**Hand-over after the customer visit: robot vacuum cleaner and mop with lidar**

The customer is a consumer brand that has its appliances made under contract. It wants a mid-price robot for flats with hard floors, low carpet, pets and chairs. The robot maps rooms by lidar, vacuums, and wipes in the same pass.

- Volume is 300,000 a year. Factory cost aim: 85 US dollars, packed, without dock.
- It must turn on the spot between chair legs 400 mm apart (soft bristles may brush them) and pass under furniture 110 mm high.
- Owners carry it between floors: 4 kg at most, dry.
- Room for at least 0.2 l of dust and 0.2 l of water, 0.3 kg together.
- At least 8 kPa of sealed suction on boost. Rated power 40 W.
- It must run 150 minutes on the quiet setting from the brand's certified lithium pack: 14.4 V, 3.2 Ah, 38 x 72 x 38.5 mm. Service centres change the pack.
- It cruises at 0.25 m/s or more and crosses bevelled door sills 20 mm high.
- Driving straight into furniture, it must notice at less than 5 N. It must stop at stairs.
- It must use the brand's present dock. This has two sprung blades, 85 mm between centres and 71 mm above the floor, giving 20 V, and a 38 kHz infrared beacon. The robot may arrive 10 mm off to either side.
- Owners empty the dust, fill the water, take off the mop and clear hair from the main brush without tools.
- Household appliance safety is to IEC 60335-1 and 60335-2-2. The brand also wants V-0 plastic in the outer case round the battery, and a class 1 laser.

The brand sells on looks, so no screws should show from above. Everything else is open.

# The design

## What the floor and the pack allow

I budget 3.3 kg dry, which is 32.4 N, or 35.3 N with 0.3 kg of dust and water. The pack holds 14.4 x 3.2 = 46 Wh, so 150 minutes allows 18 W on average. The hard cases are the sill, where the body is lifted off its wheels, and carpet with a wet mop dragging behind.

## A round body that turns between chair legs

A squared front would give a wider brush. But on a body 325 mm wide its corners lie 230 mm from the centre and sweep a circle of at least 460 mm, and the gap is 400 mm. The body is therefore round, 325 mm across, with both drive wheels 12 mm behind the centre and a caster in front.

The pack and main board stand ahead of the roller. Dust bin and tank form one drawer at the rear. A hatch in the top would need an opening about 250 mm wide in the roof that carries the lidar, so the drawer wins.

A second main roller would need another 42 mm of tunnel, where the pack stands, and more drive parts. The cost aim also speaks for one.

Height starts at the wheel. A 70 mm wheel with 1.4 mm of upward travel and 0.7 mm of air reaches 72.1 mm. Housing, roof and panel bring the top to 80 mm, and the turret ends at 99 mm. An 80 mm wheel would push that to 109 mm and leave 1 mm under the furniture.

## Wheels that follow a sill

With fixed wheels, a sill under the 10 mm high belly would lift them clear. Each wheel instead sits on a 55 mm arm that drops 28 degrees, or 55 x sin 28° = 25.8 mm.

The motor can't lie on the axle line: it is 23 mm long, and only about 11 mm remain between the roller's gear case and the left wheel. It lies in the arm's pivot, so its leads hardly move. The gear case is the arm itself, outboard of the wheel.

A tension spring pulls on a horn. Its rate is 81,500 x 0.8⁴ / (8 x 6.2³ x 38) = 0.46 N/mm. Stretched from 43 to 81.2 mm it pulls 17.6 N, which gives 17.6 x 32 / 55 = 10.2 N at the wheel. The horn leans 14 degrees forward, so its lever is 32 mm again at full drop, where 6.7 N remains.

Springs giving 16 N a wheel would carry 32 N, practically the whole dry robot, and lift roller and mop off the floor. Caster, roller and mop therefore take the rest. With the mop off, the arms settle onto their upper stops, and two skids limit how far the tail dips.

## Drive torque against grip

Three spur stages, 12:45, 12:48 and 12:45, give 56.25:1. The motor's 4,600 rpm becomes 82 rpm, or 0.30 m/s. Its 5 mN m becomes 0.28 N m before losses, and I count on 0.2.

I estimate 3 N of mop drag and 3.5 N of carpet drag. That asks 6.5 / 2 x 0.035 = 0.11 N m a wheel. At a friction of 0.7 and about 10.8 N, arm weight included, the tyre would slip at 0.26 N m. Driving forward also presses the trailing wheel down and adds grip, so the 0.2 N m can be used in full; in reverse the tyre slips sooner.

The output shaft runs in a 688 and a 684 ball bearing. The wheel's middle is 7.2 mm beyond the main bearing. With 16 N on it, the nylon shaft's hexagon, 6.6 mm across flats, bends at 115 / 29 = 4 MPa.

## Brush, air and water

The roller is 40.4 mm across with 122 mm of bristles. Its deck hinges at the front and floats 2.3 mm down and 2.8 mm up. A 385-size motor through 7.6:1 gives 1,300 rpm and 0.06 N m. About 3 N of deck weight on the bristles needs roughly 0.5 x 3 x 0.020 = 0.03 N m.

A silicone bellows joins deck and bin. It must be soft, 30 Shore A, or it would hold the deck up.

Air passes the bin, a pleated filter in its lid, a duct and the blower, and leaves at the right side. The blower is a bought brushless unit, since brushes would wear fast at 45,000 rpm. A small pump feeds a gutter in the mop plate, whose four holes drip on the cloth.

## Seeing, touching and docking

The bought class 1 range sensor turns at 300 rpm on one 6804 bearing. A belt drives it at 5:1 from a motor beside it, which leaves the middle free for the coils that carry power to the rotor.

The bumper has 4 mm of travel. Each spring gives 70,000 x 0.45⁴ / (8 x 5.55³ x 5) = 0.42 N/mm and is fitted 2 mm short. The flags reach the middle of the light barriers after 1.5 mm, at 2 x 0.42 x 3.5 = 2.9 N. A 5 mm groove round the top panel gives the rim room to move.

Four sensors look down. The front pair is 38 mm ahead of the caster's contact.

Each charging contact is a staple of 3 mm wire spanning 25 to 60 mm from the middle, so a blade 10 mm off still lands on it.

## Materials and tools at 300,000 a year

At this volume a 60,000-dollar tool adds 20 cents a piece in one year, so nearly every plastic part is injection moulded. That asks for draft, even walls, and as few slides as possible.

- The chassis is floor and frame in one, which saves weight. Chassis, top shell and battery door are V-0 PC-ABS.
- Wheel arms and housings are glass-filled nylon for stiffness.
- Gears alternate acetal and nylon, so that unlike plastics run together.
- The glossy panels and the bin are polycarbonate.
- Of the parts made for this robot, the springs, caster stem, contacts and turret's disc are metal.

The cost aim also decides the motors: those of the wheels, roller, side brush and lidar are brushed. Gears, covers, hubs and tyres are the same on both sides, so each needs one tool design.

## Leads, assembly and service

All leads of the top end in one 16-way plug that mates as the case closes. The other looms run to sockets along the board's edges. Forks guide the long leads, and keep those of the top off the lidar's belt.

Caster, brush deck, wheel arms, ducts, blower, pump and board go into the chassis. The finished top closes over them with four screws from below. Bumper, battery, brush guard, side brush, bin and mop follow.

The owner pulls out the bin at about 23 N (estimate), unclips the mop, and releases the roller by two latches. The pack needs two screws, the side brush one.

## Check against the brief

The model that follows still lacks a blower that reaches 8 kPa within 40 W and a bump switch for the turret; it can't be released without them, nor without higher front edges if the customer's sills are too steep.

- **Turning gap 400 mm, height 110 mm:** met. Turning about the axle, the body sweeps 2 x (162.5 + 12) = 349 mm, and the side brush's rubber arms 2 x (140 + 38) = 356 mm; the height is 99 mm.
- **Mass 4 kg:** met, 3.3 kg.
- **Dust 0.2 l:** met narrowly. Up to the filter's seat and in its mouth there are 60.1 x 3.16 + 39.4 x 0.32 = 202.5 cm³, less 1 cm³ for flap and pegs. The partition stands 61 mm from the middle for this; 7.5 mm further in, the room would hold only 0.19 l. Filter, lid and the bin's catch are placed to suit.
- **Water 0.2 l, payload 0.3 kg:** room met, about 0.25 l; driving with the full load to be tested.
- **Suction 8 kPa:** missed within 40 W. The blower is rated 10 kPa at 35 W, but the 19 W left to it under the cap below give 10 x (19 / 35)^(2/3) = 6.7 kPa. By the fan laws 8 kPa takes 35 x 0.8^1.5 = 25 W, so a more efficient, probably dearer blower has to be found; leakage to be tested.
- **Rated power 40 W:** met, at the cost of suction. With the blower at full speed, blower, roller, wheels and side brush would sum to 35 + 10 + 6 + 1.5 = 52.5 W, and lidar and pump take 2 W too, controller and sensors 1.3 W. The controller therefore measures the pack's current and slows the blower to hold the whole robot at 40 W. That leaves the blower 40 - 10 - 6 - 1.5 - 2 - 1.3 = 19.2 W, of which I count on 19. At rated torque the roller motor's shaft alone gives 10.4 W, so its draw has to be measured before a blower is chosen.
- **150 minutes:** 46 Wh at an estimated 17 W gives 2.7 hours; to be tested. The ratings without the blower sum to 20.8 W, over the 18 W allowed, so the draw on quiet must be worked out, and the roller slowed if need be.
- **Speed 0.25 m/s:** met at 14.4 V, 0.30 m/s; with a nearly empty pack to be tested, as 0.30 x 12 / 14.4 = 0.25 m/s leaves no margin. If it falls short, the gearing must be faster.
- **Sill 20 mm:** the wheels reach 25.8 mm down; climbing to be tested. The bumper's lower edge is at 16.6 mm, so a square sill of 20 mm stops the robot. So does a bevel over atan(16.6 / 54) = 17 degrees, as the bumper is 54 mm ahead of the caster's contact. Are the customer's sills steeper? Then the front edges of bumper, chassis and caster bowl must rise.
- **Bump under 5 N:** met straight ahead on the bumper, 2.9 N by calculation, which leaves 2.1 N for friction. Missed where an edge 80 to 99 mm above the floor strikes the turret, which needs a switch.
- **Stairs:** to be tested. Nothing looks down at the rear, so long reversing is unsafe. The controller must therefore reverse only over floor that the front sensors have just passed, and forget that floor once a wheel drops; this is still to be programmed, and docking has to be tested with it.
- **Dock and pack:** met on position and size: the contacts are 71 mm up and cover 42.5 ± 10 mm, and the pack's bay is at least 38.7 x 72.7 x 40.6 mm; docking to be tested.
- **Work without tools:** met for bin, water, mop and main brush.
- **No screws seen from above:** met; the panels, held from below, hide the lidar's.
- **V-0 case, class 1 laser:** met by chassis, top shell and battery door, and by the chosen sensor. The bumper and panels outside them aren't V-0. Does the customer count these as outer case? Then they need V-0 grades. IEC 60335 is to be tested.
- **Cost 85 dollars:** not costed; the parts list has to be priced before release. Brushed motors, one roller and shared wheel parts serve it.

Three weak spots stay open. The turret has no bump switch, only ribbed posts. The bumper slides fore and aft, so it misses a purely sideways knock. The mop doesn't lift, so owners should take it off for carpet. The customer has to say whether the last two call for side switches and a mop lift.

design.py (build123d, millimetres) builds the pieces and their assembly, and ends with product, the parts list, where each made piece names the folder of its shop programs. Its other words: bodies: what moves as one, the first standing still; joins: how the copies of a body hold; joints: a tree, each at 0 in the pose drawn; holds_by: the pair that keeps a setting, or hand, or load; stops: copies that meet at the end of a range; couples: gears, screws, belts and cables; followers: pushed along until they touch; rolls: how it runs on the floor; springs: their two ends; cables: drawn only; order: each copy with the way it comes from, and how far; show: about six seconds of the product at work; comes_out: pulls right out; along: threaded on before the wire is fixed; bends: pressed aside as the other moves; limbs: a latch, tab or flap that bends as part of its piece; yearly: how many are made in a year; spec: the ratings, loads, sizes and flows of such a product; drives: what moves each axis; tools: tool points with their payload. Part 1 of 4:

FILE: design.py
"""Robot vacuum and mop with lidar. The front is toward -y, the robot's left toward +x."""

from functools import cache
from math import acos, asin, atan2, copysign, cos, degrees, hypot, pi, radians, sin, sqrt, tan

from build123d import *


ADD, CUT, KEEP = Mode.ADD, Mode.SUBTRACT, Mode.INTERSECT
SIDES = (1, -1)  # left, right


def polar(r, angle):
    """The point at this radius and angle from straight ahead, positive toward the left."""
    return r * sin(radians(angle)), -r * cos(radians(angle))


def both(*points):
    return [(side * x, y) for x, y in points for side in SIDES]


def skin(z):
    """Radius of the side wall at this height."""
    return SKIN_R - (z - SEAM_Z) * tan(radians(LEAN))


# Mouldings and screws
WALL, THIN = 3, 2
DRAFT, FINE = 1.0, 0.6
SCREW, SMALL_SCREW = 2.9, 2.2
PILOT = {SCREW: 2.5, SMALL_SCREW: 1.9}
CLEAR = {SCREW: 3.3, SMALL_SCREW: 2.6}
BOSS = {SCREW: 6.2, SMALL_SCREW: 5.0}
BARB, RETURN_RAMP = 0.65, 55  # the ramp on hooks that the owner pulls off
PRESS, LIGHT_PRESS, BOND = 0.06, 0.02, 0.08  # interference, and in glass-filled plastics; play in a glued seat

# Body
OVERALL_R, HEIGHT = 162.5, 99
SKIN_R, LEAN = 161.3, 3
BELLY_Z, SEAM_Z, TOP_Z = 10, 20, 80
FLOOR_T = 3.5  # floor and bottom cover in one
FLOOR_Z = BELLY_Z + FLOOR_T
ROOF_Z, ROOF_TOP, ROOF_R = 74.3, 77.3, 150.5
NOSE_R = 144.7  # the chassis behind the bumper
SPLIT_Y = 3  # where the rear wall begins
PANEL_R, RIM_R = 141, 146
RIB, RIB_Z, RIBS_X, RIBS_Y = 2.4, (39, 47), (8, 36, 64), (-24, -46, -68, -90, -112)
TOWERS, TOWER_Z = both((81, -62), (122, 83)), 62
SKIDS, SKID_D, SKID_Z = both((20, 131)), 7, 4.4  # without the mop, the tail can dip by 2 degrees only
LABEL_AT, LABEL_SIZE, COVER_SEAM = (30, -24), (64, 8), (158.8, 17.4)
LINE_W, LINE_DEPTH = 0.5, 0.3  # seams and shallow recesses
LOOM_X, LOOM_CLIPS_Y, BLOWER_LEAD = 90.6, (-16, 10), (-52, -40)  # forks that keep the looms off the lidar's belt
FRONT_PANEL_SCREWS = both((45, -124), (105, -80), (68, -36))
REAR_PANEL_SCREWS = both((70, -8), (100, 88), (35, 128))
PANEL_SEAT_Z = 72.5
GRILLE_Z, SLOT_PITCH, SLOT_H = 49, 5, 2.2
SLOT_STARTS, SLOT_END = (38, 35, 33, 33, 33, 35, 38), 83
DOT_D, DOT_PITCH, DOT_ROWS, DOT_FIELD = 2.2, (5.6, 3.4), 11, (18, 74)

# Button
BUTTON_Y, BUTTON_SIZE, BUTTON_X = -102, (43, 21), 10.8
BUTTON_PAN_Z, BUTTON_ARM_Z, BUTTON_BAR_Y = 73.9, 75.8, BUTTON_Y + 21
SWITCH_H, KEY_GAP, KEY_TRIP = 5, 0.4, 2  # gap and the switch's 0.25 take 2 degrees; the pan leaves room for 3.6
LAMPS = both((BUTTON_X, BUTTON_Y - 5.2))  # they light the keys from below

# Bumper
BUMPER_END_Y, BUMPER_TRAVEL = -2, 4
BUMPER_Z, BUMPER_WIDEST_Z, BUMPER_BOSS_Z = 19.6, 24, 28
BEAD_ANGLE = 74
STRIP_Z, STRIP_R = 16.6, 149
STRIP_SCREWS = both(*(polar(154.7, angle) for angle in (18, 53, 83)))
GUIDE_PEGS, BUFFER_X, BUFFER_Z = both((146.5, -37)), 48, (33, 43)
WINDOW_SIZE, WINDOW_Z = (59, 21), 52.5
SPRING_X, SPRING_Z, SPRING_SEATS = 36, 33, (-152, -141.3)
BUMPER_SPRING = {"wire": 0.45, "outer": 6, "active_coils": 5, "free_length": 12.7}
BARRIER_X, BARRIER_Y, LEDGE_Z = 62, -127, 44
BARRIER_SCREWS, RECEIVER_SCREW, SENSOR_TAIL = both((BARRIER_X, BARRIER_Y + 7)), (0, -131), 6

# Cliff sensors
CLIFF_SIZE, CLIFF_Z = (18, 7.4), (15.5, 28)
CLIFF_ANGLE = 63
CLIFFS = [*(Pos(*polar(149.5, side * CLIFF_ANGLE)) * Rot(0, 0, side * CLIFF_ANGLE) for side in SIDES),
          *(Pos(side * 11.3, -143) for side in SIDES)]

# Gear cases, measured outward from the face that carries the motor
CASE_FLOOR, CASE_DEPTH, CASE_OUT, CASE_WALL = 2.2, 12.4, 14.4, 1.6
INNER_PLANE, OUTER_PLANE = (2.8, 7.2), (7.6, 11.4)
GEAR_PIN, PIN_Z, GEAR_SHIFT, BACKLASH = (2, 12), 1.2, 0.3, 0.16
WEB_DEPTH, LEAD_IN = 1.8, 0.3
LIP_T, LIP_H, LIP_PLAY = 1.4, 1.6, 0.04
SHAFT_HEX, SHAFT_END, HUB_END = 6.6, -9, -11
MAIN_BEARING, TAIL_BEARING = (8, 10.6, 16, 5), (4, 5.6, 9, 4)  # 688 and 684
MAIN_BEARING_Z, TAIL_BEARING_Z = CASE_FLOOR - MAIN_BEARING[3], 8.6

# Drive wheels
WHEEL_STAGES = ((0.5, 12, 45), (0.6, 12, 48), (0.8, 12, 45))  # module and teeth
WHEEL_SHAFTS = [sum(m * (a + b) / 2 for m, a, b in WHEEL_STAGES[:k]) for k in range(4)]
ARM_LENGTH = WHEEL_SHAFTS[-1]
WHEEL_R, WHEEL_Y, WHEEL_SPAN, HUB_R = 35, 12, (-19, -1), 30
TREAD_BLOCKS, TREAD_DEPTH = 18, 2.2
ARM_X, ARM_LOBES, DROP = 116.5, (13.5, 21.2), 28
ARM_RISE, TYRE_GAP = 1.5, 0.7  # on the floor the arm floats so many degrees off its upper stop; the tyre's room at that stop
PIVOT_Y, WHEEL_RISE = WHEEL_Y - ARM_LENGTH, ARM_LENGTH * sin(radians(ARM_RISE))
ARM_SCREWS = [(x, side * y) for x, y in ((21, 14), (40, 16.6)) for side in SIDES]
TUBE_D, STUB_D = 37.2, 8
HORN_R, HORN_W, PEG_D = 33, 8, 4
HORN_LEAN = DROP / 2  # forward, so that the spring keeps its lever as the wheel drops
HORN_PEG = polar(HORN_R, 180 + HORN_LEAN)
WHEEL_MOTOR = {"d": 33, "length": 23, "boss": 8, "shaft": 2, "flat": INNER_PLANE[0] - 0.1, "reach": 7.4, "screw": 3, "holes": [(0, 8.5), (0, -8.5)]}
WELL = ((96, -63), (122, -63), (132.4, -57.5), (132.4, 48.5), (96, 48.5))
WELL_MOUTH = ((96.3, -39), (132.1, -39), (132.1, 30.5), (119, 30.5), (119, 45), (96.3, 45))
HOUSING_SCREWS = ((114, -68.8), (138.2, -14), (138.2, 24))
STOP_Z, HOUSING_WALL = WHEEL_R + WHEEL_RISE + ARM_LOBES[1], 2.4
HOUSING_ROOF_Z = STOP_Z + HOUSING_WALL
WHEEL_SPRING_X, WHEEL_SPRING_Z, SPRING_POST_Y = 124.5, WHEEL_R + HORN_PEG[1], 35
WHEEL_SPRING = {"wire": 0.8, "outer": 7, "active_coils": 38, "free_length": 43}
LEAD_X, LEAD_CLIPS_Y = 131.7, (-30, 10)  # forks for the leads to the pump
FINGER_R, FINGER_T, FINGER_PRESS = 33.5, 3, 1.5  # it presses the switch in the last 3 degrees of the drop
SWITCH_TRAVEL, SWITCH_REACH, SWITCH_HOLES, SWITCH_T = 2.5, 6.7, both((3.25, 0)), 5.8
DROP_SWITCH, SWITCH_Z = (108.5, PIVOT_Y + FINGER_T / 2 - FINGER_PRESS + SWITCH_REACH), HOUSING_ROOF_Z + 3.6

# Caster
CASTER_Y, CASTER_POCKET_R, CASTER_ROOF_Z, CASTER_BOSS_Z, CASTER_RIM_Z = -113, 22.5, 33, 42, 17
CASTER_TRAIL, CASTER_R, CASTER_W, CASTER_AXLE = 8, 12, 20, (3, 36)
STEM_D, STEM_Z = 4, (25.8, 45.4)
KEEPER, KEEPER_Z = (3, 0.7), CASTER_BOSS_Z + 0.7  # an O-ring above the boss: the caster pulls out by hand

# Brush deck
ROLLER_Y, ROLLER_Z, ROLLER_R, CORE_R, CORE_X = 8, 20.2, 20.2, 14.5, (-71, 70)
BRISTLE_ROWS, BRISTLE_X, BRISTLE_TWIST = 3, 61, 75
TUFT_PAIRS, TUFT_PITCH, TUFT_SPREAD = 9, 6.8, 11
TUFT_HOLE, TUFT_DEPTH, DRILL_POINT = 2.5, 2, 118
CORE_HEX, CORE_BORE, CORE_HEX_X = 21.4, 19, 57
COLLAR_D, COLLAR_Z, ROLLER_FLOAT = 23, (MAIN_BEARING_Z - 1.8, MAIN_BEARING_Z - 3), 0.3  # the roller's stop on its dog
TUNNEL_R, TUNNEL_X = 21.2, (-80.5, 72)
DECK_X, DECK_Y, DECK_Z, DECK_FLOOR_Z = 91.5, (-16.3, 44.5), 7, 8.6
DECK_PIVOT_Y, DECK_PIVOT_Z, DECK_DROP, DECK_FLOAT = -46, 17.5, 2.4, 3
SADDLE_X, SADDLE_Z, CAP_SCREW_Y = 77.5, DECK_PIVOT_Z + 3.2, -37
ROLLER_STAGES = ((0.6, 14, 66), (0.8, 13, 21))
ROLLER_SHAFTS = [sum(m * (a + b) / 2 for m, a, b in ROLLER_STAGES[:k]) for k in range(3)]
DRIVE_X, DRIVE_ANGLE = 72.5, 53
DRIVE_LOBES = list(zip(ROLLER_SHAFTS, (14, 22.3, 11.1)))
DRIVE_EARS, DRIVE_SCREWS = [(17, 25), (17, -25)], [(1.5, 11.6), (1.5, -11.6), (44, -12)]
ROLLER_MOTOR = {"d": 27.7, "length": 38, "boss": 10, "shaft": 2.3, "flat": OUTER_PLANE[0] - 0.1, "reach": 11.6, "screw": 2.5, "holes": [(8, 0), (-8, 0)]}
IDLE_BEARING, IDLE_X, IDLE_PIN, END_CAP_D = (3, 5.2, 10, 4), -78, (3, 16), 14  # 623
CAP_LEAD_IN, CAP_LEAD_IN_Z = 1.3, 28  # on the end cap's seat, for the roller to tilt in and out
GUARD_X, GUARD_Y, GUARD_Z = 82, (-13, 41.5), 5
CLAMP_X, CLAMP_Y, CLAMP_Z = 74, (24, 40.5), 2.8
CLAMP_SCREWS, LINT_STRIPS, LINT_SIZE, LINT_T = both((23, 35), (67, 35)), both((48, 35)), (20, 7), 0.8
LATCH_X, LATCH_W, LATCH_Y, LATCH_Z, LATCH_SWING = 74, 8.8, (DECK_Y[0] - 0.3, -22.9), (8, 31), 5.5
GUARD_HOOKS = both((45, GUARD_Y[1] - 0.2))
THROAT_Z, THROAT_Y, THROAT_SIZE = 32.5, 38, (48, 16)
CUFF_Y, CUFF_OVER, FRAME_Y, FRAME_OVER = (36, THROAT_Y + 0.3), (1.6, 3), (47.3, 54.3), 1  # the groove and the frame that hold the bellows
THROAT_TOP, DECK_STOP_Y = THROAT_Z + THROAT_SIZE[1] / 2 + 2.6, 33
DECK_STOP_Z = DECK_PIVOT_Z + (THROAT_TOP - DECK_PIVOT_Z) / cos(radians(DECK_FLOAT)) + (DECK_STOP_Y - DECK_PIVOT_Y) * tan(radians(DECK_FLOAT))

# Side brush
BRUSH_AT, BRUSH_DISH = (-100, -86), (35, 16)
BRUSH_HUB_R, BRUSH_HUB_Z, BRUSH_SQUARE = 12.5, (7, 15.4), 6
BRUSH_ARMS = (-158, -82)  # from +x
SLEEVE_R, BRUSH_R = 38, 76
TUFT = ((33, 6.3, 3.2, 1.8), (39, 6.3, 3.2, 1.8), (50, 3, 5, 1.6), (62, 1.2, 8, 1.2), (BRUSH_R, 0.5, 12, 1))  # radius, height, width, thickness
SIDE_DRIVE_Z, SIDE_DRIVE_EARS = 26, [(6, -15), (26, -17), (6, 15)]

# Lidar
LIDAR_Y, TURRET_R, TURRET_WINDOW_Z, TURRET_POST = -16, 36, (81, 90), 4
POST_RIB_R = 32
DISC_D, DISC_T = 69, 0.6
LIDAR_PAN_Z, LIDAR_PAN_R = 72, 48
LIDAR_SCREWS = both((31, -31), (22, 38))
LIDAR_BASE_Z, LIDAR_BEARING, LIDAR_BEARING_Z = 58, (20, 23.8, 32, 7), 61  # 6804
LIDAR_MOTOR_X = 48
BELT_Z, BELT_D, BELT_R, PULLEY_W = 65.6, 1.6, (28, 5.6), 5.2
LIDAR_MOTOR = {"d": 24.4, "length": 12.3, "boss": 6.2, "shaft": 2, "flat": BELT_Z - PULLEY_W / 2 - LIDAR_BASE_Z, "reach": 10.4, "screw": 2, "holes": [(0, 8), (0, -8)]}
TABLE_Z, HOOD_R, HOOD_Z = 70.8, 31, (68.5, 93.8)
HOOD_SCREWS, HEAD_SCREWS, HEAD_Z = both((20, 14)), both((12, -2)), 78
LENS_X, LENS_Z, LENS_D = 15, 85.5, 9
INDEX_R, INDEX_TEETH = 21.6, 15

# Battery
PACK_AT, PACK_SIZE = (-40, -58), (38, 72, 38.5)
DOOR = (-64.7, -6, -107, -17.5)
DOOR_Z, BATTERY_ROOF_Z, BATTERY_LEAD = 12, 52.6, (-34, -58)
SOCKET_HOLE, PACK_PLUG, PACK_PLUG_Z = (17, 11), (13, 7), 56.5  # the pack plugs in as it goes home
DOOR_SCREWS, DOOR_HOOKS = [(-12, -36), (-12, -84)], [(-62.7, -32), (-62.7, -52)]

# Bin and tank
BAY_X, BAY_Y, BAY_WALL_Y, BAY_TOP, BAY_LEAN = 126.7, 100, (51, 53.3), 66, 4.3
BIN_FRONT_Y, BIN_SIDE_X, BIN_TOP, BIN_TRAVEL = 55, 86.5, 65.6, 150
BIN_SLANT, SLANT_DRAFT = ((-32.5, BIN_FRONT_Y), (-43.5, 121)), 11
PARTITION_X = 61  # 0.20 l of dust, 0.25 l of water
GRIP_SIZE, GRIP_Z, GRIP_Y, GRIP_FRAME = (52, 23), 35, 143, (1.5, 0.6)
POCKET_X, POCKET_Z, POCKET_Y, POCKET_STEP = (47, 72), (35, 52), 133, (5, 1)
FILL_AT, FILL_D, FILL_RECESS = (72, 115), 14, (21, 1.4)
VALVE_X, VALVE_Z, VALVE_D = 100, 26, 8
WELD_BEAD = (0.5, 0.4)  # the energy director's width and height
WELD_PEGS = (Pos(BIN_SIDE_X - 2.5, 70), Pos(PARTITION_X - 1.5, 105), Pos(35, BIN_FRONT_Y + 2.5) * Rot(0, 0, -90))
CATCH_AT, CATCH_LENGTH, CATCH_SECTION, CATCH_ROOT, UNDER_BOSS_Z = (72, 72), 23, (24, 1.6), 6, 70.3
CATCH_HOLES = both((7, 0))
BAY_COVER_SCREWS, COVER_LEGS = [(-20, 62), (44, 62), (90, 108), (-64, 126)], both((20, 52))
MAGNET, BIN_MAGNET, MOP_MAGNET = (6, 3), (CATCH_AT[0], 62), (100, 80)

# The dust room's lid, with the filter in it, and the flap over its inlet
SEAT_Z, LID_Z, LID_WALL, LID_GASKET_T, LID_SWING = 48.9, 50.3, 1.8, 2, 110
FILTER_AT, FILTER_SIZE, FILTER_T, FILTER_RIM = (18.4, 86.6), (78, 59), 8, 2.5
AIRWAY_SIZE, AIRWAY_Z = (48, 9), 58
HINGE_Y, HINGE_R, HINGE_PIN, LUG_W = 52, 3, (3, 30), 7
LID_ARM_X, LID_ARM_Y, LID_BARB, LID_CATCH_Z, LID_ARM_SWING = (-2, 26), (119.5, 121), (8, 1), 58, 3
SCOOP = (14, 30, 130, 5)  # from and to in x, rear end, depth
FLAP_SIZE, FLAP_T, FLAP_Z, FLAP_ROOT = (50, 22), 0.5, 35, 5

# Blower, pump, speaker
BLOWER_AT, BLOWER_R, BLOWER_Z, BLOWER_EAR_Z = (-83, 84), 31, (36.2, 58), 44
BLOWER_EARS = [polar(35.5, angle) for angle in (35, 145, 255)]
OUTLET_X, OUTLET_Y, OUTLET_Z, OUTLET_SIZE = -118, 64, 48, (18, 18)
EXHAUST_X, EXHAUST_SIZE = -130, (22, 30)
PLENUM_Z, DUCT_MOUTH, DUCT_DEPTH = 33.5, 2.4, 13.5
DUCT_SCREWS = [(-62, 66.5), (-66, 104)]
PUMP_SCREWS, PUMP_EAR_Z, NOZZLE = [(114.5, 76), (114.5, 93)], 24, (128, 57)
PUMP_OUTLET, SPIGOT_D, SPIGOT_Z, HOSE_BEND = (VALVE_X, 88), 3.6, (36, 42), 14
SPEAKER_SCREW, REAR_RECEIVER_SCREW = (130, 57), (0, 139)

# Rear wall
REAR_WINDOW_X, REAR_WINDOW_TOP, BEZEL_X = 20, 74.4, 66
CONTACT_X, CONTACT_Z, CONTACT_R, CONTACT_D, CONTACT_BEND, CONTACT_LEG = (25, 60), 71, 160, 3, 3, 9

# Mop
MOP_R, MOP_X, MOP_Y, MOP_Z, CLOTH_T, BINDING_W = 157, 135, 49, 4, 4, 4
MOP_HOOKS, MOP_HOOK_Z, MOP_PEGS = both((118, 66)), 18.5, [(-25, 68), (75, 68)]
DRIPS = {90: 1.4, 30: 1.7, -30: 2, -90: 2.3}  # x and size: wider with the distance from the nozzle
TAPE_SIZE, TAPE_Y, TAPE_T = (160, 16), (80, 118), 0.8
EDGE_TAPE_SIZE, EDGE_TAPE_Y, TAPE_HOLE = (256, 12), 57.5, 5
STITCH_Y, STITCH_W = 100, 0.8
MOP_ROLLER = (152.5, 5.7, 9, 5)  # y, z, diameter, width

# Main board
BOARD_Z, BOARD_T = 60, 1.6
BOARD_REAR, BOARD_SIDE, BOARD_FRONT = -70, 95, -130
BOARD_OUTLINE = ((-BOARD_SIDE, BOARD_REAR), (BOARD_SIDE, BOARD_REAR), (BOARD_SIDE, -102), (52, BOARD_FRONT), (-52, BOARD_FRONT), (-BOARD_SIDE, -102))
BOARD_SCREWS = [(-56, -90), (RIBS_X[-1], -90), *both((20, -120))]
REAR_SOCKETS = {"right wheel": -65, "blower": -49.5, "battery": BATTERY_LEAD[0], "roller": 16, "left wheel": 65}  # x
SIDE_SOCKETS = {"left sensors": (1, -91.4), "pump": (1, -76.2), "right sensors": (-1, -91.4), "side brush": (-1, -77)}  # side and y
TOP_PLUG_AT, TOP_PLUG_HOLES, TOP_SOCKET = (43, -75), both((11.8, 0)), (16.4, 4.2, 4.5)  # all leads of the top; it mates as the case closes
PLUG_Z, SHIELD_Z, SHIELD_T = 64.5, 68.8, 1.5


def along_x(x, y, z, side=1):
    """A frame whose z points outward along x, and whose x points rearward."""
    return Plane((side * x, y, z), (0, 1, 0), (side, 0, 0))


def along_y(x, y, z, way=1):
    """A frame whose z points along y, and whose y points up."""
    return Plane((x, y, z), (-way, 0, 0), (0, way, 0))


ARMS = [along_x(ARM_X, PIVOT_Y, WHEEL_R, side) for side in SIDES]
DRIVE_LINE = Vector(0, cos(radians(DRIVE_ANGLE)), sin(radians(DRIVE_ANGLE)))
DRIVE = Plane(Vector(DRIVE_X, ROLLER_Y, ROLLER_Z) + DRIVE_LINE * ROLLER_SHAFTS[-1], -DRIVE_LINE, (1, 0, 0))
ROLLER = along_x(0, ROLLER_Y, ROLLER_Z)
SLANT = (Vector(BIN_SLANT[0]) - Vector(BIN_SLANT[1])).normalized()
AIRWAY = Plane((Vector(BIN_SLANT[0]) + Vector(BIN_SLANT[1])) / 2 + Vector(0, 0, AIRWAY_Z), SLANT, SLANT.cross(Vector(0, 0, 1)))
FLAP = Plane(along_y(0, BIN_FRONT_Y + THIN + 0.3, SEAM_Z).location * Rot(FINE, 0, 0) * Pos(0, FLAP_Z - SEAM_Z))  # on the bin's drafted wall


# ---------------------------------------------------------------- sketches

def polygon(*corners, r=0):
    """A corner is (x, y), or (x, y, radius)."""
    with BuildSketch() as sketch:
        Polygon(*(corner[:2] for corner in corners), align=None)
        for x, y, *own in corners:
            if radius := own[0] if own else r:
                fillet(sketch.vertices().sort_by_distance((x, y, 0))[0], radius)
    return sketch.sketch


def rect(x0, x1, y0, y1, r=0):
    return polygon((x0, y0), (x1, y0), (x1, y1), (x0, y1), r=r)


def pads(size, *centres, r=0):
    with BuildSketch() as sketch:
        with Locations(*(centres or [(0, 0)])):
            RectangleRounded(*size, r) if r else Rectangle(*size)
    return sketch.sketch


def discs(d, *centres):
    with BuildSketch() as sketch:
        with Locations(*(centres or [(0, 0)])):
            Circle(d / 2)
    return sketch.sketch


def slots(size, *centres, turn=0):
    with BuildSketch() as sketch:
        with Locations(*(centres or [(0, 0)])):
            SlotOverall(*size, rotation=turn)
    return sketch.sketch


def hexagon(across):
    with BuildSketch() as sketch:
        RegularPolygon(across / 2, 6, major_radius=False)
    return sketch.sketch


def sector(r0, r1, first, last):
    middle = (first + last) / 2
    with BuildSketch() as sketch:
        with BuildLine():
            for r in (r0, r1):
                ThreePointArc(*(polar(r, angle) for angle in (first, middle, last)))
            for angle in (first, last):
                Line(polar(r0, angle), polar(r1, angle))
        make_face()
    return sketch.sketch


def lobes(*circles):
    """The outline round a row of circles (x, radius) on the x axis."""
    turns = [0, *(acos((r1 - r0) / (x1 - x0)) for (x0, r0), (x1, r1) in zip(circles, circles[1:])), pi]

    def on(k, turn):
        return circles[k][0] - circles[k][1] * cos(turn), circles[k][1] * sin(turn)

    last = len(circles) - 1
    with BuildSketch() as sketch:
        with BuildLine():
            ThreePointArc(on(0, -turns[1]), on(0, 0), on(0, turns[1]))
            ThreePointArc(on(last, -turns[last]), on(last, pi), on(last, turns[last]))
            for side in SIDES:
                for k in range(last):
                    Line(on(k, side * turns[k + 1]), on(k + 1, side * turns[k + 1]))
                    if k:
                        ThreePointArc(*(on(k, side * turn) for turn in (turns[k], (turns[k] + turns[k + 1]) / 2, turns[k + 1])))
        make_face()
    return sketch.sketch


def figure(*shapes, less=(), within=()):
    with BuildSketch() as sketch:
        for group, mode in ((shapes, ADD), (within, KEEP), (less, CUT)):
            for shape in group:
                add(shape, mode=mode)
    return sketch.sketch


def grown(shape, by):
    with BuildSketch() as sketch:
        add(shape)
        offset(amount=by, kind=Kind.INTERSECTION)
    return sketch.sketch


def handed(points, side):
    return [(side * x, *rest) for x, *rest in points]


def copies(piece, places):
    return [place * piece for place in places]


def teeth(module, count, pinion):
    """Involute teeth of 20 degrees. A pinion has a tooth toward +x, a wheel a gap toward -x."""
    shift, pressure = GEAR_SHIFT if pinion else -GEAR_SHIFT, radians(20)
    pitch = module * count / 2
    base, tip, root = pitch * cos(pressure), pitch + module * (1 + shift), pitch - module * (1.25 - shift)
    foot = max(base, root)

    def on(k, r, flank):
        roll = acos(base / max(r, base))
        half = (pi / 2 + 2 * shift * tan(pressure) - BACKLASH / 2) / count + tan(pressure) - pressure - tan(roll) + roll
        turn = 2 * pi * k / count + (0 if pinion else pi + pi / count) + flank * half
        return r * cos(turn), r * sin(turn)

    edges = []
    for k in range(count):
        for flank in SIDES:
            edges.append(Edge.make_three_point_arc(*(on(k, r, flank) for r in (foot, (foot + tip) / 2, tip))))
            if foot > root:
                edges.append(Edge.make_line(on(k, root, flank), on(k, foot, flank)))
        edges += [Edge.make_line(on(k, tip, -1), on(k, tip, 1)), Edge.make_line(on(k, root, 1), on(k + 1, root, -1))]
    return figure(Face(Wire(edges)))


# ---------------------------------------------------------------- features

def rise(sketch, z0, z1, taper=DRAFT, mode=ADD, on=Plane.XY):
    """Extrudes the sketch from z0 to z1 on that plane; it narrows toward z1 by the draft."""
    foot = Plane(on.offset(z0).origin, z_dir=on.z_dir * (1 if z1 > z0 else -1))
    solids = [Solid.extrude(face.moved(on.offset(z0).location), on.z_dir * (z1 - z0)) for face in sketch.faces()]
    if taper:
        solids = [solid.draft([face for face in solid.faces() if abs(face.normal_at().dot(on.z_dir)) < 0.5], foot, taper) for solid in solids]
    add(solids, mode=mode)


def cut(sketch, z0, z1, taper=0, on=Plane.XY):
    rise(sketch, z0, z1, taper, CUT, on)


def turn(*profile, at=(0, 0), mode=ADD):
    """Revolves a profile of (radius, z) about an upright axis."""
    revolve(polygon(*profile).face().moved(Pos(*at) * Plane.XZ.location), Axis((*at, 0), (0, 0, 1)), mode=mode)


def bosses(centres, z0, z1, screw=SCREW, on=Plane.XY):
    rise(discs(BOSS[screw] + 2 * abs(z1 - z0) * tan(radians(FINE)), *centres), z0, z1, FINE, on=on)


def pilots(centres, z0, z1, screw=SCREW, on=Plane.XY):
    cut(discs(PILOT[screw], *centres), z0, z1, FINE, on)


def holes(centres, z0, z1, screw=SCREW, on=Plane.XY):
    cut(discs(CLEAR[screw], *centres), z0, z1, on=on)


def countersinks(centres, z, mode=CUT):
    """For countersunk 2.2 screws from below."""
    for centre in centres:
        turn((0, z), (2.35, z), (1.3, z + 1.05), (1.3, z + FLOOR_T), (0, z + FLOOR_T), at=centre, mode=mode)


def lead_in(shape, z, way):
    """Chamfers the mouth of a hole of this shape, which runs from z that way."""
    cut(grown(shape, LEAD_IN), z, z + way * LEAD_IN, 44)


def hook(at, facing, width, z0, catch_z, thick=1.2, ramp=90):
    """A hook that stands on z0; at is on its barbed face, facing the barb's direction from +x."""
    lean, crest = (catch_z - z0) * tan(radians(FINE)), catch_z + BARB * tan(radians(90 - ramp))
    side = polygon((-thick - lean, z0), (-lean, z0), (0, catch_z), (BARB, crest), (BARB, crest + 0.4),
                   (-0.4, crest + 2), (-thick + lean, crest + 2))
    with BuildPart() as stem:
        rise(side, -width, width, 0, on=Plane.XZ)
        rise(pads((8, width)), z0, catch_z + 3, FINE, KEEP)
    add(stem.part.moved(Pos(*at) * Rot(0, 0, facing)))


def fence(screw, width, z0, z1, way=1):
    """A wall just behind a sensor, which keeps it from turning about its one screw."""
    x, y = screw
    middle = SENSOR_TAIL + 1.4 - abs(z1 - z0) * tan(radians(FINE))
    rise(pads((width, 2.4), (x, y + way * middle)), z0, z1, FINE)
    rise(pads((2.4, middle), (x, y + way * middle / 2)), z0, z1 - copysign(2, z1 - z0), FINE)


def inside_wall(depth):
    """All that lies so deep or deeper under the side wall's skin."""
    with BuildPart() as room:
        turn((0, 0), (skin(0) - depth, 0), (skin(TOP_Z + 5) - depth, TOP_Z + 5), (0, TOP_Z + 5))
    return room.part


def wall_patch(sketch, on, outer, inner):
    """The part of the side wall, between two depths under the skin, that the sketch covers."""
    with BuildPart() as patch:
        rise(sketch, OVERALL_R + 10, 120, 0, on=on)
        add(inside_wall(outer), mode=KEEP)
        add(inside_wall(inner), mode=CUT)
    return patch.part


# ---------------------------------------------------------------- chassis

FRONT, REAR = along_y(0, 0, 0, -1), along_y(0, 0, 0)
REAR_SLOPE = ((150, 12.5), (159.5, 17.8), (SKIN_R, SEAM_Z))


def belly(inset):
    """The chassis's dish, so far inside its outer face, with the hollow for the side brush."""
    low, side = BELLY_Z + inset, min(inset, WALL)
    with BuildPart() as dish:
        turn((0, low), (140, low, 40), *((r - k * inset, min(z + 0.85 * inset, SEAM_Z)) for (r, z), k in zip(REAR_SLOPE, (0.3, 0.8, 1.3))), (0, SEAM_Z))
        rise(rect(-170, 170, SPLIT_Y + inset, 170), SEAM_Z, BELLY_Z - 1, mode=KEEP)
        turn((0, low), (135 - 0.2 * inset, low, 20 - inset), (NOSE_R - 0.2 - side, 14 + 0.7 * inset, 4 - side), (NOSE_R - side, SEAM_Z), (0, SEAM_Z))
        reach, height = BRUSH_DISH
        turn((0, BELLY_Z - 1), (reach + 1.5 + 1.7 * inset, BELLY_Z - 1), (reach - 9 + 0.3 * inset, height + inset, 22 + inset), (0, height + inset), at=BRUSH_AT, mode=CUT)
    return dish.part


def well_plan(side, margin):
    return grown(polygon(*handed(WELL, side), r=2), margin)


def door_plan(margin):
    x0, x1, y0, y1 = DOOR
    return figure(rect(x0 - margin, x1 + margin, y0 - margin, y1 + margin, 2), less=[discs(2 * (CASTER_POCKET_R + THIN - margin), (0, CASTER_Y))])


def throat(margin):
    """The trapezoid of the suction way, about its own middle."""
    w, h = THROAT_SIZE[0] / 2 + margin, THROAT_SIZE[1] / 2 + margin
    return polygon((-w + 3, -h), (w - 3, -h), (w, h), (-w, h), r=3 + margin / 2)


def shifted(points, by):
    return [(x + by[0], y + by[1]) for x, y in points]


def pivot_seats():
    """Half of each seat of a wheel arm is in the chassis, half in the wheel housing."""
    for arm in ARMS:
        cut(discs(TUBE_D - 0.1), -25, -18, on=arm)
        cut(discs(STUB_D + 0.3), CASE_OUT, CASE_OUT + 6, on=arm)


def floor_ribs():
    """A grid beside the battery: low under the lidar, higher under the board."""
    first, last = PACK_AT[0] + PACK_SIZE[0] / 2 + 2, RIBS_X[-1] + RIB / 2
    low = [rect(first, last, y - RIB / 2, y + RIB / 2) for y in RIBS_Y[:2]] + [rect(x - RIB / 2, x + RIB / 2, RIBS_Y[3], RIBS_Y[0]) for x in RIBS_X]
    low += [rect(x - RIB / 2, x + RIB / 2, -127, RIBS_Y[3]) for x in (RIBS_X[1] + 8, -RIBS_X[1] - 8)]
    low += [rect(x0, x1, RIBS_Y[4] - RIB / 2, RIBS_Y[4] + RIB / 2) for x0, x1 in ((CASTER_POCKET_R + 1, 50), (-50, -CASTER_POCKET_R - 1))]
    high = [rect(x0, x1, y - RIB / 2, y + RIB / 2) for y, x0, x1 in ((RIBS_Y[2], first, last + 3), (RIBS_Y[3], RIBS_X[1], 100))]
    return figure(*low), figure(*high)


def screw_posts():
    """Centres, top, depth of the pilot hole and screw of each set of posts on the floor."""
    return ((both(*HOUSING_SCREWS), WHEEL_R, 9, SCREW), (shifted(SIDE_DRIVE_EARS, BRUSH_AT), SIDE_DRIVE_Z, 8.3, SCREW),
            (shifted(BLOWER_EARS, BLOWER_AT), BLOWER_EAR_Z, 9, SCREW), (PUMP_SCREWS, PUMP_EAR_Z, 8.3, SCREW), (DOOR_SCREWS, 23, 9, SCREW),
            ([*BARRIER_SCREWS, RECEIVER_SCREW], LEDGE_Z, 6.5, SMALL_SCREW), (BOARD_SCREWS, BOARD_Z, 8, SMALL_SCREW), (both((SADDLE_X, CAP_SCREW_Y)), SADDLE_Z, 8.3, SCREW))


def chassis_walls():
    """All that stands on the floor."""
    foot, (pack_w, pack_l, _) = BELLY_Z + 1.5, PACK_SIZE
    with BuildPart() as wells:
        rise(figure(*(well_plan(side, 0.5 + HOUSING_WALL) for side in SIDES)), foot, WHEEL_R, FINE)
        bosses(both(*HOUSING_SCREWS), foot, WHEEL_R)
        cut(figure(*(well_plan(side, 0.25) for side in SIDES)), WHEEL_R, foot - 1, FINE)
        pivot_seats()
    with BuildPart() as bay:
        rise(figure(rect(BIN_SLANT[0][0] - 9, BIN_SIDE_X + 3.6, BAY_WALL_Y[0] - 0.5, BAY_WALL_Y[1] + 0.3),
                    rect(BIN_SIDE_X + 0.5, BIN_SIDE_X + 3.6, BAY_WALL_Y[0], BAY_Y - 0.5)), foot, BIN_TOP - 4, FINE)
        cut(figure(throat(FRAME_OVER + 0.75), polygon((-25.6, 4), (25.6, 4), (31, 40), (-31, 40))), -3, 5, on=along_y(0, BAY_WALL_Y[0], THROAT_Z))
        rise(pads((2, 4), *((x, BIN_FRONT_Y - 2) for x in (40, 76))), foot, SEAM_Z - 2, FINE)  # the bin's stops
        rise(pads((2, 6), *((BIN_SIDE_X + 1.05, y) for y in (64, 92))), foot, SEAM_Z - 0.5, FINE)  # they hold the bin against the duct's gasket
        rise(pads((14.6, 2.4), *shifted(MOP_HOOKS, (0, 1))), foot, MOP_HOOK_Z, FINE)
        rise(discs(SPIGOT_D + 3, NOZZLE), foot, SEAM_Z)
        rise(discs(SPIGOT_D + 0.1, NOZZLE), SEAM_Z, SEAM_Z + 6, FINE)
        rise(figure(*(sector(SKIN_R - WALL - 2.9, SKIN_R - WALL - 0.6, side * 93, side * 126) for side in SIDES)), foot, SEAM_Z + 8, FINE)  # pilots the top shell
    with BuildPart() as saddles:
        rise(pads((7, 19), *both((SADDLE_X, DECK_PIVOT_Y + 3)), r=1), foot, SADDLE_Z)
        for side in SIDES:
            cut(figure(discs(6.3), polygon((-3.15, 0), (3.15, 0), (3.25, 4 * side), (-3.25, 4 * side))), -4, 4, on=along_x(SADDLE_X, DECK_PIVOT_Y, DECK_PIVOT_Z, side))
    with BuildPart() as walls:
        rise(door_plan(WALL), foot, DOOR_Z + WALL)
        rise(pads((pack_w + 1.6 + 2 * WALL, pack_l + 1.6 + 2 * WALL), PACK_AT, r=4.5), foot, BATTERY_ROOF_Z + WALL, FINE)
        rise(discs(13.5, *DOOR_SCREWS), foot, 16.6)
        rise(discs(2 * (CASTER_POCKET_R + WALL), (0, CASTER_Y)), foot, CASTER_ROOF_Z + WALL)
        rise(discs(STEM_D + 5.5, (0, CASTER_Y)), CASTER_ROOF_Z, CASTER_BOSS_Z)
        rise(discs(12.6, *TOWERS), foot, TOWER_Z + 1, FINE)
        for centres, top, _, screw in screw_posts()[1:-1]:
            bosses(centres, foot, top, screw)
        rise(figure(*(place * pads((CLIFF_SIZE[0] + 4.9, CLIFF_SIZE[1] + 3.7), r=2.5) for place in CLIFFS)), foot, SEAM_Z - 2, FINE)
        for screw in BARRIER_SCREWS:
            fence(screw, 10, foot, LEDGE_Z + 1.6)
        fence(RECEIVER_SCREW, 8, CASTER_ROOF_Z + 1, LEDGE_Z + 1.6)
        rise(pads((2, 6), *shifted(both((3, 0)), BLOWER_LEAD)), BATTERY_ROOF_Z + 1, PLUG_Z + 4, FINE)
        for top, ribs in zip(RIB_Z, floor_ribs()):
            rise(ribs, foot, top, FINE)
        add([wells.part, bay.part, saddles.part])
        with BuildPart(mode=CUT):
            rise(discs(340), 0, SEAM_Z, 0)
            add(belly(1.2), mode=CUT)
    return walls.part


def chassis_nose():
    """The wall behind the bumper, its spring seats and guides, and the sockets of the cliff sensors."""
    length, width = CLIFF_SIZE
    with BuildPart() as socket:
        for end in CLIFF_Z:
            rise(pads((length + 5, width + 3.8), r=2.5), SEAM_Z, end)
    with BuildPart() as nose:
        rise(figure(*(sector(NOSE_R - WALL, NOSE_R, side * 9.4, side * end) for side, end in zip(SIDES, (57, 42)))), SEAM_Z, ROOF_Z, FINE)
        cut(pads((16, 18), *both((BARRIER_X, BARRIER_Y - 5.5))), ROOF_Z, LEDGE_Z, FINE)
        rise(figure(pads((15.8, 15), *both((142.5, GUIDE_PEGS[0][1] + 1.5))), less=[discs(2 * (NOSE_R - WALL))]), SEAM_Z, SEAM_Z + WALL, 0)
        cheeks = both(*((SPRING_X + 3 * side, SPRING_SEATS[1]) for side in SIDES))
        rise(pads((2.4, 2.8), *shifted(cheeks, (0, 1.22))), SEAM_Z, SPRING_Z + 5, FINE)
        rise(pads((3.4, 4), *shifted(cheeks, (0, -1.2))), SEAM_Z, SPRING_Z, FINE)
        cut(discs(BUMPER_SPRING["outer"] + 0.4, *both((SPRING_X, SPRING_Z))), -SPRING_SEATS[1], 150, -8, FRONT)
        cut(slots((4.55 + BUMPER_TRAVEL, 4.5), *shifted(GUIDE_PEGS, (0, BUMPER_TRAVEL / 2 + 0.25)), turn=90), SEAM_Z, SEAM_Z + WALL)
        add([place * socket.part for place in CLIFFS])
    return nose.part


def chassis_openings():
    """The wells and holes, as solids."""
    under, (length, width), (pack_w, pack_l, _) = BELLY_Z - 1, CLIFF_SIZE, PACK_SIZE
    with BuildPart() as eye:
        rise(pads((length + 0.6, width + 0.6), r=1), CLIFF_Z[1], CLIFF_Z[0], FINE)
        rise(pads((length + 2.4, width + 0.8), r=1), BELLY_Z, CLIFF_Z[0], FINE)
        rise(pads((length + 3.6, width + 0.8), r=1), WHEEL_R, CLIFF_Z[1], FINE)
    with BuildPart() as door:
        rise(door_plan(0.25), under, DOOR_Z, 0)
        rise(pads((pack_w + 1.6, pack_l + 1.6), PACK_AT, r=1.5), DOOR_Z, BATTERY_ROOF_Z, FINE)
        rise(pads(SOCKET_HOLE, BATTERY_LEAD, r=2), BATTERY_ROOF_Z, BATTERY_ROOF_Z + WALL, 0)
        rise(discs(9.9, *DOOR_SCREWS), DOOR_Z, 14.2, 0)
        rise(pads((3.6, 8.6), *shifted(DOOR_HOOKS, (1.65, 0))), DOOR_Z, 17.9, FINE)
    with BuildPart() as openings:
        rise(figure(*(polygon(*handed(WELL_MOUTH, side), r=2.5) for side in SIDES)), under, 18, FINE)
        rise(figure(rect(-DECK_X - 0.8, DECK_X + 0.8, DECK_Y[0] - 1, DECK_Y[1] + 1.5, 1.5), pads((16, 16), *both((74, -22)), r=2)), under, 16, FINE)
        rise(discs(2 * CASTER_POCKET_R, (0, CASTER_Y)), under, CASTER_ROOF_Z)
        rise(discs(STEM_D + 0.3, (0, CASTER_Y)), CASTER_ROOF_Z, CASTER_BOSS_Z, FINE)
        rise(discs(12, BRUSH_AT), BELLY_Z, SEAM_Z, 0)
        rise(discs(8, *TOWERS), under, TOWER_Z - THIN, FINE)
        rise(discs(CLEAR[SCREW], *TOWERS), TOWER_Z - THIN, TOWER_Z, 0)
        rise(discs(BOSS[SCREW] + 0.4, *TOWERS), TOWER_Z, TOWER_Z + 1, 0)
        rise(pads((12.8, 2.8), *shifted(MOP_HOOKS, (0, -1.28))), MOP_HOOK_Z + 0.5, under, FINE)
        rise(discs(4.2, *MOP_PEGS), under, FLOOR_Z + 0.1, FINE)
        rise(discs(1.9, NOZZLE), under, SEAM_Z + 6, FINE)
        countersinks(DUCT_SCREWS, BELLY_Z, ADD)
        rise(discs(SKID_D - 3.6, *SKIDS), FLOOR_Z, SKID_Z + THIN)
        rise(slots(LABEL_SIZE, LABEL_AT), under, BELLY_Z + LINE_DEPTH, 0)
        r, z = COVER_SEAM
        rise(figure(sector(r - LINE_W, r, 91.5, 268.5), less=[rect(-BAY_X, BAY_X, 0, 170)]), z - 1, z + LINE_DEPTH, 0)
        for centres, top, depth, screw in screw_posts():
            rise(discs(PILOT[screw], *centres), top, top - depth, FINE)
        add([door.part, *(place * eye.part for place in CLIFFS)])
    return openings.part


def make_chassis():
    with BuildPart() as chassis:
        add(belly(0))
        add(belly(FLOOR_T), mode=CUT)
        add(chassis_walls())
        cut(figure(rect(-BAY_X, BAY_X, BAY_Y, 170), less=[discs(274)]), BELLY_Z - 1, SEAM_Z + 9)
        add(chassis_nose())
        for skid in SKIDS:
            turn((0, SKID_Z), (SKID_D / 2 - 0.1, SKID_Z, 0.8), (SKID_D / 2, BELLY_Z), (0, BELLY_Z), at=skid)
        add(chassis_openings(), mode=CUT)
    return chassis.part


def make_battery_door():
    with BuildPart() as door:
        rise(door_plan(0), BELLY_Z, DOOR_Z, 0)
        rise(discs(9.4, *DOOR_SCREWS), DOOR_Z, 14.2, 0)
        cut(discs(6.4, *DOOR_SCREWS), BELLY_Z, 12.7)
        holes(DOOR_SCREWS, BELLY_Z, 15)
        for x, y in DOOR_HOOKS:  # tabs that go in first
            cut(pads((0.8, 8.4), (x - 0.36, y)), BELLY_Z, DOOR_Z)
            hook((x, y), 180, 8, DOOR_Z, DOOR_Z + WALL + 0.1)
    return door.part


def make_battery_pad():
    with BuildPart() as pad:
        rise(pads((24, 24), r=2), 0, 3, 0)
    return pad.part


# ---------------------------------------------------------------- top

def rim_crown():
    """The rim's top, from the side wall in to the groove."""
    return (skin(76.2), 76.2, 3), (155.8, TOP_Z, 2.5), (148.6, TOP_Z, 3), (RIM_R, 78.7)

def grille_slots():
    return figure(*(slots((SLOT_END - start, SLOT_H), (-(start + SLOT_END) / 2, GRILLE_Z + (k - len(SLOT_STARTS) // 2) * SLOT_PITCH))
                    for k, start in enumerate(SLOT_STARTS)))


def grille_dots():
    centres = []
    for row in range(DOT_ROWS):
        up = row - DOT_ROWS // 2
        y = DOT_FIELD[0] + DOT_PITCH[0] * (up % 2 / 2 + (abs(up) > 3))
        while y < DOT_FIELD[1]:
            centres.append((y, GRILLE_Z + up * DOT_PITCH[1]))
            y += DOT_PITCH[0]
    return discs(DOT_D, *centres)


def key_windows(width):
    """Each lets a key's plunger down and its lamp's light up."""
    return slots((width + BUTTON_Y - LAMPS[0][1], width), *((x, (y + BUTTON_Y) / 2) for x, y in LAMPS), turn=90)


def make_top_shell():
    panel_screws, lidar = FRONT_PANEL_SCREWS + REAR_PANEL_SCREWS, (0, LIDAR_Y)
    under_screws = [*shifted(CATCH_HOLES, CATCH_AT), SPEAKER_SCREW, REAR_RECEIVER_SCREW, *BAY_COVER_SCREWS, *shifted(TOP_PLUG_HOLES, TOP_PLUG_AT)]
    legs = both(*((x, CONTACT_Z) for x in CONTACT_X))
    with BuildPart() as shell:
        # Rear wall and rim, open for the bin
        turn((skin(SEAM_Z), SEAM_Z), *rim_crown(), (RIM_R - 0.3, ROOF_TOP), (PANEL_R, ROOF_TOP), (PANEL_R, ROOF_Z), (147.7, ROOF_Z), (149, TOP_Z - WALL),
             (153.8, TOP_Z - WALL), (skin(74.5) - WALL, 74.5), (skin(SEAM_Z) - WALL, SEAM_Z))
        rise(rect(-170, 170, SPLIT_Y, 170), SEAM_Z, TOP_Z + 1, FINE, KEEP)
        cut(rect(-BAY_X, BAY_X, 70, 170), SEAM_Z, BAY_TOP, BAY_LEAN)
        cut(rect(-REAR_WINDOW_X - 0.2, REAR_WINDOW_X + 0.2, 153, 170), BAY_TOP, REAR_WINDOW_TOP + 0.1, FINE)
        # Roof, with pans for the lidar, the button and the panels' bosses
        with BuildPart(mode=ADD):
            turn((0, ROOF_Z), (ROOF_R, ROOF_Z), (ROOF_R, 76.1), (143.5, ROOF_TOP), (0, ROOF_TOP))
            rise(figure(rect(-170, 170, -170, SPLIT_Y + 1), discs(2 * PANEL_R + 2)), ROOF_Z - 1, TOP_Z, 0, KEEP)
        rise(discs(2 * LIDAR_PAN_R + 4.5, lidar), ROOF_Z, LIDAR_PAN_Z - THIN, 5)
        rise(rect(-27, 27, BUTTON_Y - 15, BUTTON_BAR_Y + 5, 4), ROOF_Z, BUTTON_PAN_Z - THIN, 5)
        rise(discs(10.5, *panel_screws), ROOF_Z, PANEL_SEAT_Z - 1.5, 5)
        bosses(TOWERS, ROOF_TOP - 0.2, TOWER_Z)
        rise(rect(-6, 6, DECK_STOP_Y - 2.2, DECK_STOP_Y + 0.2), ROOF_Z, DECK_STOP_Z, FINE)
        bosses(under_screws, ROOF_Z, UNDER_BOSS_Z, SMALL_SCREW)
        rise(pads((CATCH_SECTION[0], 1.8), (CATCH_AT[0], CATCH_AT[1] + CATCH_ROOT - 0.9)), ROOF_Z, UNDER_BOSS_Z, FINE)
        fence(REAR_RECEIVER_SCREW, 8, ROOF_Z, UNDER_BOSS_Z - 1.6, -1)
        rise(pads((1.5, 6), *((LOOM_X + 2.1 * side, y) for side in SIDES for y in LOOM_CLIPS_Y)), ROOF_Z, 59.5, FINE)
        r = skin(CONTACT_Z) - WALL
        bearings = [180 - degrees(asin(x / (r + 1))) for x, _ in legs]
        rise(figure(*(sector(r - 1.25, r + 1, angle - 1.2, angle + 1.2) for angle in bearings)), TOP_Z - WALL + 0.2, CONTACT_Z - 3.2)
        cut(discs(2 * LIDAR_PAN_R + 1, lidar), ROOF_TOP, LIDAR_PAN_Z, 5)
        cut(discs(2 * HOOD_R + 3, lidar), LIDAR_PAN_Z, LIDAR_PAN_Z - THIN)
        holes(shifted(LIDAR_SCREWS, lidar), LIDAR_PAN_Z, LIDAR_PAN_Z - THIN)
        cut(rect(-24.5, 24.5, BUTTON_Y - 12.5, BUTTON_BAR_Y + 2.5, 2), ROOF_TOP, BUTTON_PAN_Z, 5)
        cut(figure(key_windows(6), discs(2.3, *both((18, BUTTON_BAR_Y)))), BUTTON_PAN_Z, BUTTON_PAN_Z - THIN)
        cut(discs(6.4, *panel_screws), ROOF_TOP, PANEL_SEAT_Z, 5)
        holes(panel_screws, PANEL_SEAT_Z, PANEL_SEAT_Z - THIN, SMALL_SCREW)
        pilots(TOWERS, TOWER_Z, ROOF_Z + 1)
        pilots(under_screws, UNDER_BOSS_Z, ROOF_TOP - 1.2, SMALL_SCREW)
        # Grilles, and the beds of the charging contacts with the seam round them
        seam = figure(rect(-BEZEL_X - LINE_W, BEZEL_X + LINE_W, BAY_TOP - 3, REAR_WINDOW_TOP + LINE_W, 2), less=[rect(-BEZEL_X, BEZEL_X, BAY_TOP - 5, REAR_WINDOW_TOP, 1.5)])
        add(wall_patch(seam, REAR, -1, LINE_DEPTH), mode=CUT)
        cut(grille_slots(), 164, 128, FINE, Plane((0, 0, 0), (0, -1, 0), (-1, 0, 0)))
        cut(grille_dots(), 164, 135, on=Plane.YZ)
        for side in SIDES:
            add(wall_patch(slots((CONTACT_X[1] - CONTACT_X[0] + 5, 4.4), (side * sum(CONTACT_X) / 2, CONTACT_Z)), REAR, -1, 1.3), mode=CUT)
        cut(discs(CONTACT_D + BOND, *legs), 164, 135, on=REAR)
    return shell.part


def panel(way, screws):
    """Half of the top, toward the rear (1) or the front (-1) of the seam through the turret."""
    with BuildPart() as half:
        turn((0, ROOF_TOP), (PANEL_R, ROOF_TOP), (PANEL_R - 0.1, TOP_Z, 1), (0, TOP_Z))
        rise(figure(discs(300), within=[rect(-150, 150, LIDAR_Y + 0.2 * way, 170 * way)], less=[discs(2 * TURRET_R + 4.4, (0, LIDAR_Y))]), ROOF_Z, TOP_Z + 1, 0, KEEP)
        bosses(screws, ROOF_TOP, PANEL_SEAT_Z, SMALL_SCREW)
        pilots(screws, PANEL_SEAT_Z, TOP_Z - 1.6, SMALL_SCREW)
        if way < 0:
            cut(slots((BUTTON_SIZE[0] + 0.6, BUTTON_SIZE[1] + 0.6), (0, BUTTON_Y)), ROOF_TOP, TOP_Z)
    return half.part


def make_front_panel():
    return panel(-1, FRONT_PANEL_SCREWS)


def make_rear_panel():
    return panel(1, REAR_PANEL_SCREWS)


def make_button():
    """Two keys on thin arms, with plungers down to the switches on the board."""
    keys = figure(slots(BUTTON_SIZE, (0, BUTTON_Y)), less=[pads((1, 30), (0, BUTTON_Y))])
    with BuildPart() as button:
        rise(keys, BUTTON_ARM_Z, TOP_Z)
        for key in keys.faces():
            cut(grown(key, -1.4), BUTTON_ARM_Z, TOP_Z - 1.5, DRAFT)
        rise(discs(3.2, *both((BUTTON_X, BUTTON_Y))), TOP_Z - 1.5, BOARD_Z + BOARD_T + SWITCH_H + KEY_GAP, FINE)
        rise(pads((5, 11), *both((7, BUTTON_BAR_Y - 5.7))), BUTTON_ARM_Z, BUTTON_ARM_Z + 0.9, 0)
        for end in (BUTTON_PAN_Z, ROOF_TOP):
            rise(pads((44, 3.4), (0, BUTTON_BAR_Y)), BUTTON_ARM_Z, end)
        rise(discs(2, *both((18, BUTTON_BAR_Y))), BUTTON_PAN_Z, BUTTON_PAN_Z - THIN, 0)
    return button.part


def turret_room():
    with BuildPart() as room:
        ceiling = HEIGHT - DISC_T - 1.8
        rise(discs(2 * TURRET_R - 3.4), LIDAR_PAN_Z, ceiling, FINE)
        for k in range(4):  # ribs behind the posts, which take a knock against low furniture
            cut(rect(POST_RIB_R, TURRET_R, -TURRET_POST / 2, TURRET_POST / 2), ceiling, LIDAR_PAN_Z, FINE, Plane(Rot(0, 0, 90 * k)))
    return room.part


def make_turret_cap():
    sill, lintel = TURRET_WINDOW_Z
    flange = LIDAR_PAN_Z + THIN
    with BuildPart() as cap:
        turn((0, LIDAR_PAN_Z), (LIDAR_PAN_R - 1, LIDAR_PAN_Z), (LIDAR_PAN_R - 1, flange), (TURRET_R + 1.5, flange), (TURRET_R + 1.4, sill - 0.6),
             (TURRET_R + 0.2, sill - 0.3), (TURRET_R - 0.1, HEIGHT, 0.9), (DISC_D / 2 + 0.1, HEIGHT), (DISC_D / 2 + 0.1, HEIGHT - DISC_T), (0, HEIGHT - DISC_T))
        add(turret_room(), mode=CUT)
        view = pads((40, lintel - sill + 0.6), *both((20 + TURRET_POST / 2 - 0.3, (sill + lintel) / 2)), r=2.2)
        for side in SIDES:
            with BuildPart(mode=CUT):
                rise(view, 40, TURRET_POST / 2, FINE, on=Plane((0, 0, 0), (0, side, 0), (side, 0, 0)))
                rise(pads((50, lintel - sill + 1), *both((25 + TURRET_POST / 2, (sill + lintel) / 2)), r=2.2), -45, 45, 0, KEEP, FRONT)
        holes(LIDAR_SCREWS, LIDAR_PAN_Z, flange)
    return cap.part


def make_turret_disc():
    with BuildPart() as disc:
        rise(discs(DISC_D), 0, DISC_T, 0)
    return disc.part


def make_rear_window():
    with BuildPart() as window:
        add(wall_patch(rect(-REAR_WINDOW_X + 0.1, REAR_WINDOW_X - 0.1, BAY_TOP + 0.1, REAR_WINDOW_TOP), REAR, 0, WALL))
        add(wall_patch(pads((3.4, 7), *both((REAR_WINDOW_X - 0.3, (BAY_TOP + REAR_WINDOW_TOP) / 2))), REAR, WALL, WALL + 1.1))
    return window.part


def contact_bends():
    """Centres of the contact's two tight bends, and their angles from straight behind."""
    r = CONTACT_R - CONTACT_BEND
    centres = [Vector(x, sqrt(r ** 2 - x ** 2)) for x in (CONTACT_X[0] + CONTACT_BEND, CONTACT_X[1] - CONTACT_BEND)]
    return centres, [degrees(atan2(centre.X, centre.Y)) for centre in centres]


def make_charging_contact():
    """A staple of wire whose back follows the rear wall."""
    (inner, outer), (first, last) = contact_bends()
    with BuildPart() as contact:
        with BuildLine() as path:
            start = (CONTACT_X[0], inner.Y - CONTACT_LEG)
            Line(start, (CONTACT_X[0], inner.Y))
            CenterArc(inner, CONTACT_BEND, 180, -90 - first)
            CenterArc((0, 0), CONTACT_R, 90 - first, first - last)
            CenterArc(outer, CONTACT_BEND, 90 - last, last - 90)
            Line((CONTACT_X[1], outer.Y), (CONTACT_X[1], outer.Y - CONTACT_LEG))
        sweep(discs(CONTACT_D).face().moved(along_y(*start, 0).location), path.wire())
    return contact.part


# ---------------------------------------------------------------- bumper

def bumper_room():
    with BuildPart() as room:
        turn((0, BUMPER_Z), (skin(BUMPER_Z) - WALL, BUMPER_Z), (skin(76.3) - WALL, 76.3), (RIM_R, 77.9), (RIM_R, TOP_Z), (0, TOP_Z))
    return room.part


def window_shape(margin):
    return slots((WINDOW_SIZE[0] + 2 * margin, WINDOW_SIZE[1] + 2 * margin), (0, WINDOW_Z))


def make_bumper():
    widest = skin(BUMPER_WIDEST_Z)
    with BuildPart() as bumper:
        turn((0, BUMPER_Z), (widest - 0.3, BUMPER_Z), (widest, BUMPER_WIDEST_Z), *rim_crown(), (0, 78.7))
        with BuildPart(mode=ADD):  # the bead that meets the furniture first
            turn((widest - 1, 22), (widest - 0.3, 22), (OVERALL_R - 0.1, 22.8), (OVERALL_R, BUMPER_WIDEST_Z), (OVERALL_R - 0.1, 27), (widest - 1, 28.8))
            rise(sector(150, 170, -BEAD_ANGLE, BEAD_ANGLE), 21, 30, 0, KEEP)
        add(bumper_room(), mode=CUT)
        rise(rect(-170, 170, -170, BUMPER_END_Y), BUMPER_Z, TOP_Z + 1, FINE, KEEP)
        cut(window_shape(0.1), 150, 170, on=FRONT)
        # Screw bosses, spring pegs, buffers and the flags for the light barriers
        for x, y in STRIP_SCREWS:
            rise(lobes((0, 2.7), (3.4, 1.9)), BUMPER_BOSS_Z, BUMPER_Z, FINE, on=Plane(Pos(x, y) * Rot(0, 0, degrees(atan2(y, x)))))
        pilots(STRIP_SCREWS, BUMPER_Z, BUMPER_BOSS_Z - 1.2, SMALL_SCREW)
        rise(discs(7.5, *both((SPRING_X, SPRING_Z))), 155.2, -SPRING_SEATS[0], on=FRONT)
        peg, seat = discs(BUMPER_SPRING["outer"] - 2 * BUMPER_SPRING["wire"] + 0.1, *both((SPRING_X, SPRING_Z))), -SPRING_SEATS[0]
        rise(peg, seat, seat - 1.4, 0, on=FRONT)  # the end coil is pressed on, so the bumper brings its springs with it
        rise(peg, seat - 1.4, seat - 4.5, 10, on=FRONT)
        nose = sqrt((NOSE_R - (BUFFER_Z[0] - SEAM_Z) * tan(radians(FINE))) ** 2 - (BUFFER_X - 0.9) ** 2)
        rise(pads((2, BUFFER_Z[1] - BUFFER_Z[0]), *both((BUFFER_X, sum(BUFFER_Z) / 2))), 151.2, nose + BUMPER_TRAVEL, FINE, on=FRONT)
        rise(pads((1.8, 7), *both((BARRIER_X, LEDGE_Z + 8.5))), 145.2, -BARRIER_Y + 1.5, FINE, on=FRONT)
    return bumper.part
